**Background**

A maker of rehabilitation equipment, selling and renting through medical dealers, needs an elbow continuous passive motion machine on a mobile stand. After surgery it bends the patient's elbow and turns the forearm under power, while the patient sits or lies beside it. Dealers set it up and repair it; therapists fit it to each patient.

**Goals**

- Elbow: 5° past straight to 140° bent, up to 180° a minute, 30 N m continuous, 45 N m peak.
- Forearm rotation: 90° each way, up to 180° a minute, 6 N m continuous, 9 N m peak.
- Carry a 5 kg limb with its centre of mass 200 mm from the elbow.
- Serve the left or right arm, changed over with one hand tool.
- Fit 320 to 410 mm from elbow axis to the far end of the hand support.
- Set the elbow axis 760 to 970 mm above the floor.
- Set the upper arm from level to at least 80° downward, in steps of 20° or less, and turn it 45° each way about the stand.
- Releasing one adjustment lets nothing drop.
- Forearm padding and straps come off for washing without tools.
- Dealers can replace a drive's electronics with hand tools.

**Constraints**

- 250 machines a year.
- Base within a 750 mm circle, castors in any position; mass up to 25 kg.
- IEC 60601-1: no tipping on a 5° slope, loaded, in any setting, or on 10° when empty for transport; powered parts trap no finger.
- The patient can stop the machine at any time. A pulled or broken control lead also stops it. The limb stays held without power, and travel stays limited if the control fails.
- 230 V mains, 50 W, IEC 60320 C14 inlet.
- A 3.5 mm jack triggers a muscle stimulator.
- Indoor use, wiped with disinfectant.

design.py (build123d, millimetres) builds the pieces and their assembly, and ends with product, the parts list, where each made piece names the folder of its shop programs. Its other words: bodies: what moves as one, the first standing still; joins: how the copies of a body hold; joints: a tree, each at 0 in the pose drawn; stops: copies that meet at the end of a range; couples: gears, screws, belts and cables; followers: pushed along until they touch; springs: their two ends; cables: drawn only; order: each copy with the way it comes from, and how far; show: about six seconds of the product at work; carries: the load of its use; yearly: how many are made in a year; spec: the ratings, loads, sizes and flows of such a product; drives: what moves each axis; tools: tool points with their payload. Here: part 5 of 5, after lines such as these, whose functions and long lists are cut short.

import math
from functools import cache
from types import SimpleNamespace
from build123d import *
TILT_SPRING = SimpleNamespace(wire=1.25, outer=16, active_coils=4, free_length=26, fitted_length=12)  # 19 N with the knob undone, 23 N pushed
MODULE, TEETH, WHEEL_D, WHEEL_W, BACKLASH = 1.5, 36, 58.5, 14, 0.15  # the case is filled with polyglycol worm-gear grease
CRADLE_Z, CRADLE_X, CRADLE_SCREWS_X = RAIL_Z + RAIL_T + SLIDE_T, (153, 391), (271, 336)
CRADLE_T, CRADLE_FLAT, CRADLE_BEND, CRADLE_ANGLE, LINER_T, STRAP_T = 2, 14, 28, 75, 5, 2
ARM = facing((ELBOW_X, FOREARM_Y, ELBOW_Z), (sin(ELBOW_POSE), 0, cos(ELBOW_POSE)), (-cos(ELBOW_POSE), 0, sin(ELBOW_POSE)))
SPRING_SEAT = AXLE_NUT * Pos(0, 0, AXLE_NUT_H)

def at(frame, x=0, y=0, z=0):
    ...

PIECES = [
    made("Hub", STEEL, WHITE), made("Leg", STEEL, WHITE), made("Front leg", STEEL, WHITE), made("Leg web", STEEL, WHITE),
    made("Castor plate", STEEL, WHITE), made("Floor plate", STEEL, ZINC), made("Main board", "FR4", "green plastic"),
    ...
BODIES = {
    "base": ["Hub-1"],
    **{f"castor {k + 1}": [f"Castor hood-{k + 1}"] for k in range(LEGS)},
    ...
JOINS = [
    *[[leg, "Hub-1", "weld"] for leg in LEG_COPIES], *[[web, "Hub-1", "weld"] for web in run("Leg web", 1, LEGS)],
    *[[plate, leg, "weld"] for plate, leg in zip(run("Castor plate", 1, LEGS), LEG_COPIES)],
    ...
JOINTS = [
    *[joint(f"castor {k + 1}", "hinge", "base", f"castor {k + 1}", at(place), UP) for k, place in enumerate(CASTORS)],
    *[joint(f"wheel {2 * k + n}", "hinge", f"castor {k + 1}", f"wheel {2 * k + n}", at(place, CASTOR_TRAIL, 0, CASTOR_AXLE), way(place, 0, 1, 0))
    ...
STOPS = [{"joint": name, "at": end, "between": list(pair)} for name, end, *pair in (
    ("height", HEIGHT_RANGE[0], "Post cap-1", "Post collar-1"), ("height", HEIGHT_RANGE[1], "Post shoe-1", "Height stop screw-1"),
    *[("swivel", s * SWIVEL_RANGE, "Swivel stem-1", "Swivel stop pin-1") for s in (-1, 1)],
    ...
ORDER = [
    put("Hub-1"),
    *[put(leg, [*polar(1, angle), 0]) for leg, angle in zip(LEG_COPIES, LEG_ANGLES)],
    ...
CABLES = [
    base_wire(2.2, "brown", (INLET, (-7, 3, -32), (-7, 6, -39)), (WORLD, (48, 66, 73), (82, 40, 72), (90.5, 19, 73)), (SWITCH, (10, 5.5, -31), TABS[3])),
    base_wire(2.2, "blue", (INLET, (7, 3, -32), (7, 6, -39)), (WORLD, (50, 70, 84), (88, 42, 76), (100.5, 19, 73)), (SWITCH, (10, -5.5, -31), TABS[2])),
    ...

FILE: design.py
product = {
    "name": "Elbow CPM machine on a mobile stand",
    "yearly": 250,
    "pieces": {name: piece for entry in PIECES for name, piece in entry.items()},
    "bodies": BODIES,
    "joins": JOINS,
    "joints": JOINTS,
    "stops": STOPS,
    "springs": [{"copy": "Tilt spring-1", "from": ["stem", at(SPRING_SEAT)], "to": ["tilt knob", at(SPRING_SEAT, z=TILT_SPRING.fitted_length)]}],
    "couples": [{"follows": "elbow worm", "drive": "elbow", "ratio": -TEETH, "between": ["Elbow worm-1", "Elbow wheel-1"]},
                {"follows": "wrist worm", "drive": "wrist", "ratio": TEETH, "between": ["Wrist worm-1", "Wrist wheel-1"]}],
    "followers": [{"joint": f"limit switch {n}", "between": [f"Limit switch lever-{n}", f"Limit cam-{(n + 1) // 2}"], "toward": -1} for n in range(1, 5)],
    # 21 rpm through 36:1 is 3.5 degrees a second; the worms pass on about 0.35 of the motors' rated torque: 38 and 7.6 N m
    "drives": [{"joint": "elbow", "by": ["Elbow motor-1", "Elbow motor shaft-1"], "rated": 30, "peak": 45, "speed": 3},
               {"joint": "wrist", "by": ["Wrist motor-1", "Wrist motor shaft-1"], "rated": 6, "peak": 9, "speed": 3}],
    "tools": [{"on": "Cradle shell-1", "at": at(ARM, 200, 0, CRADLE_Z + CRADLE_T), "payload_kg": 5}],
    "cables": CABLES,
    "order": ORDER,
    "show": [{"move": {"height": 60}, "seconds": 0.8}, {"move": {"elbow": 110, "wrist": 80}, "seconds": 2}, {"move": {"elbow": 40, "wrist": -80}, "seconds": 1.6},
             {"move": {"elbow": 0, "wrist": 0}, "seconds": 1.2}, {"move": {"height": 0}, "seconds": 0.6}],
    "carries": [{"on": ["Cradle liner-1"], "newtons": 50}],
    "spec": {"grams": 22600, "volts": 230, "watts": 50},
}
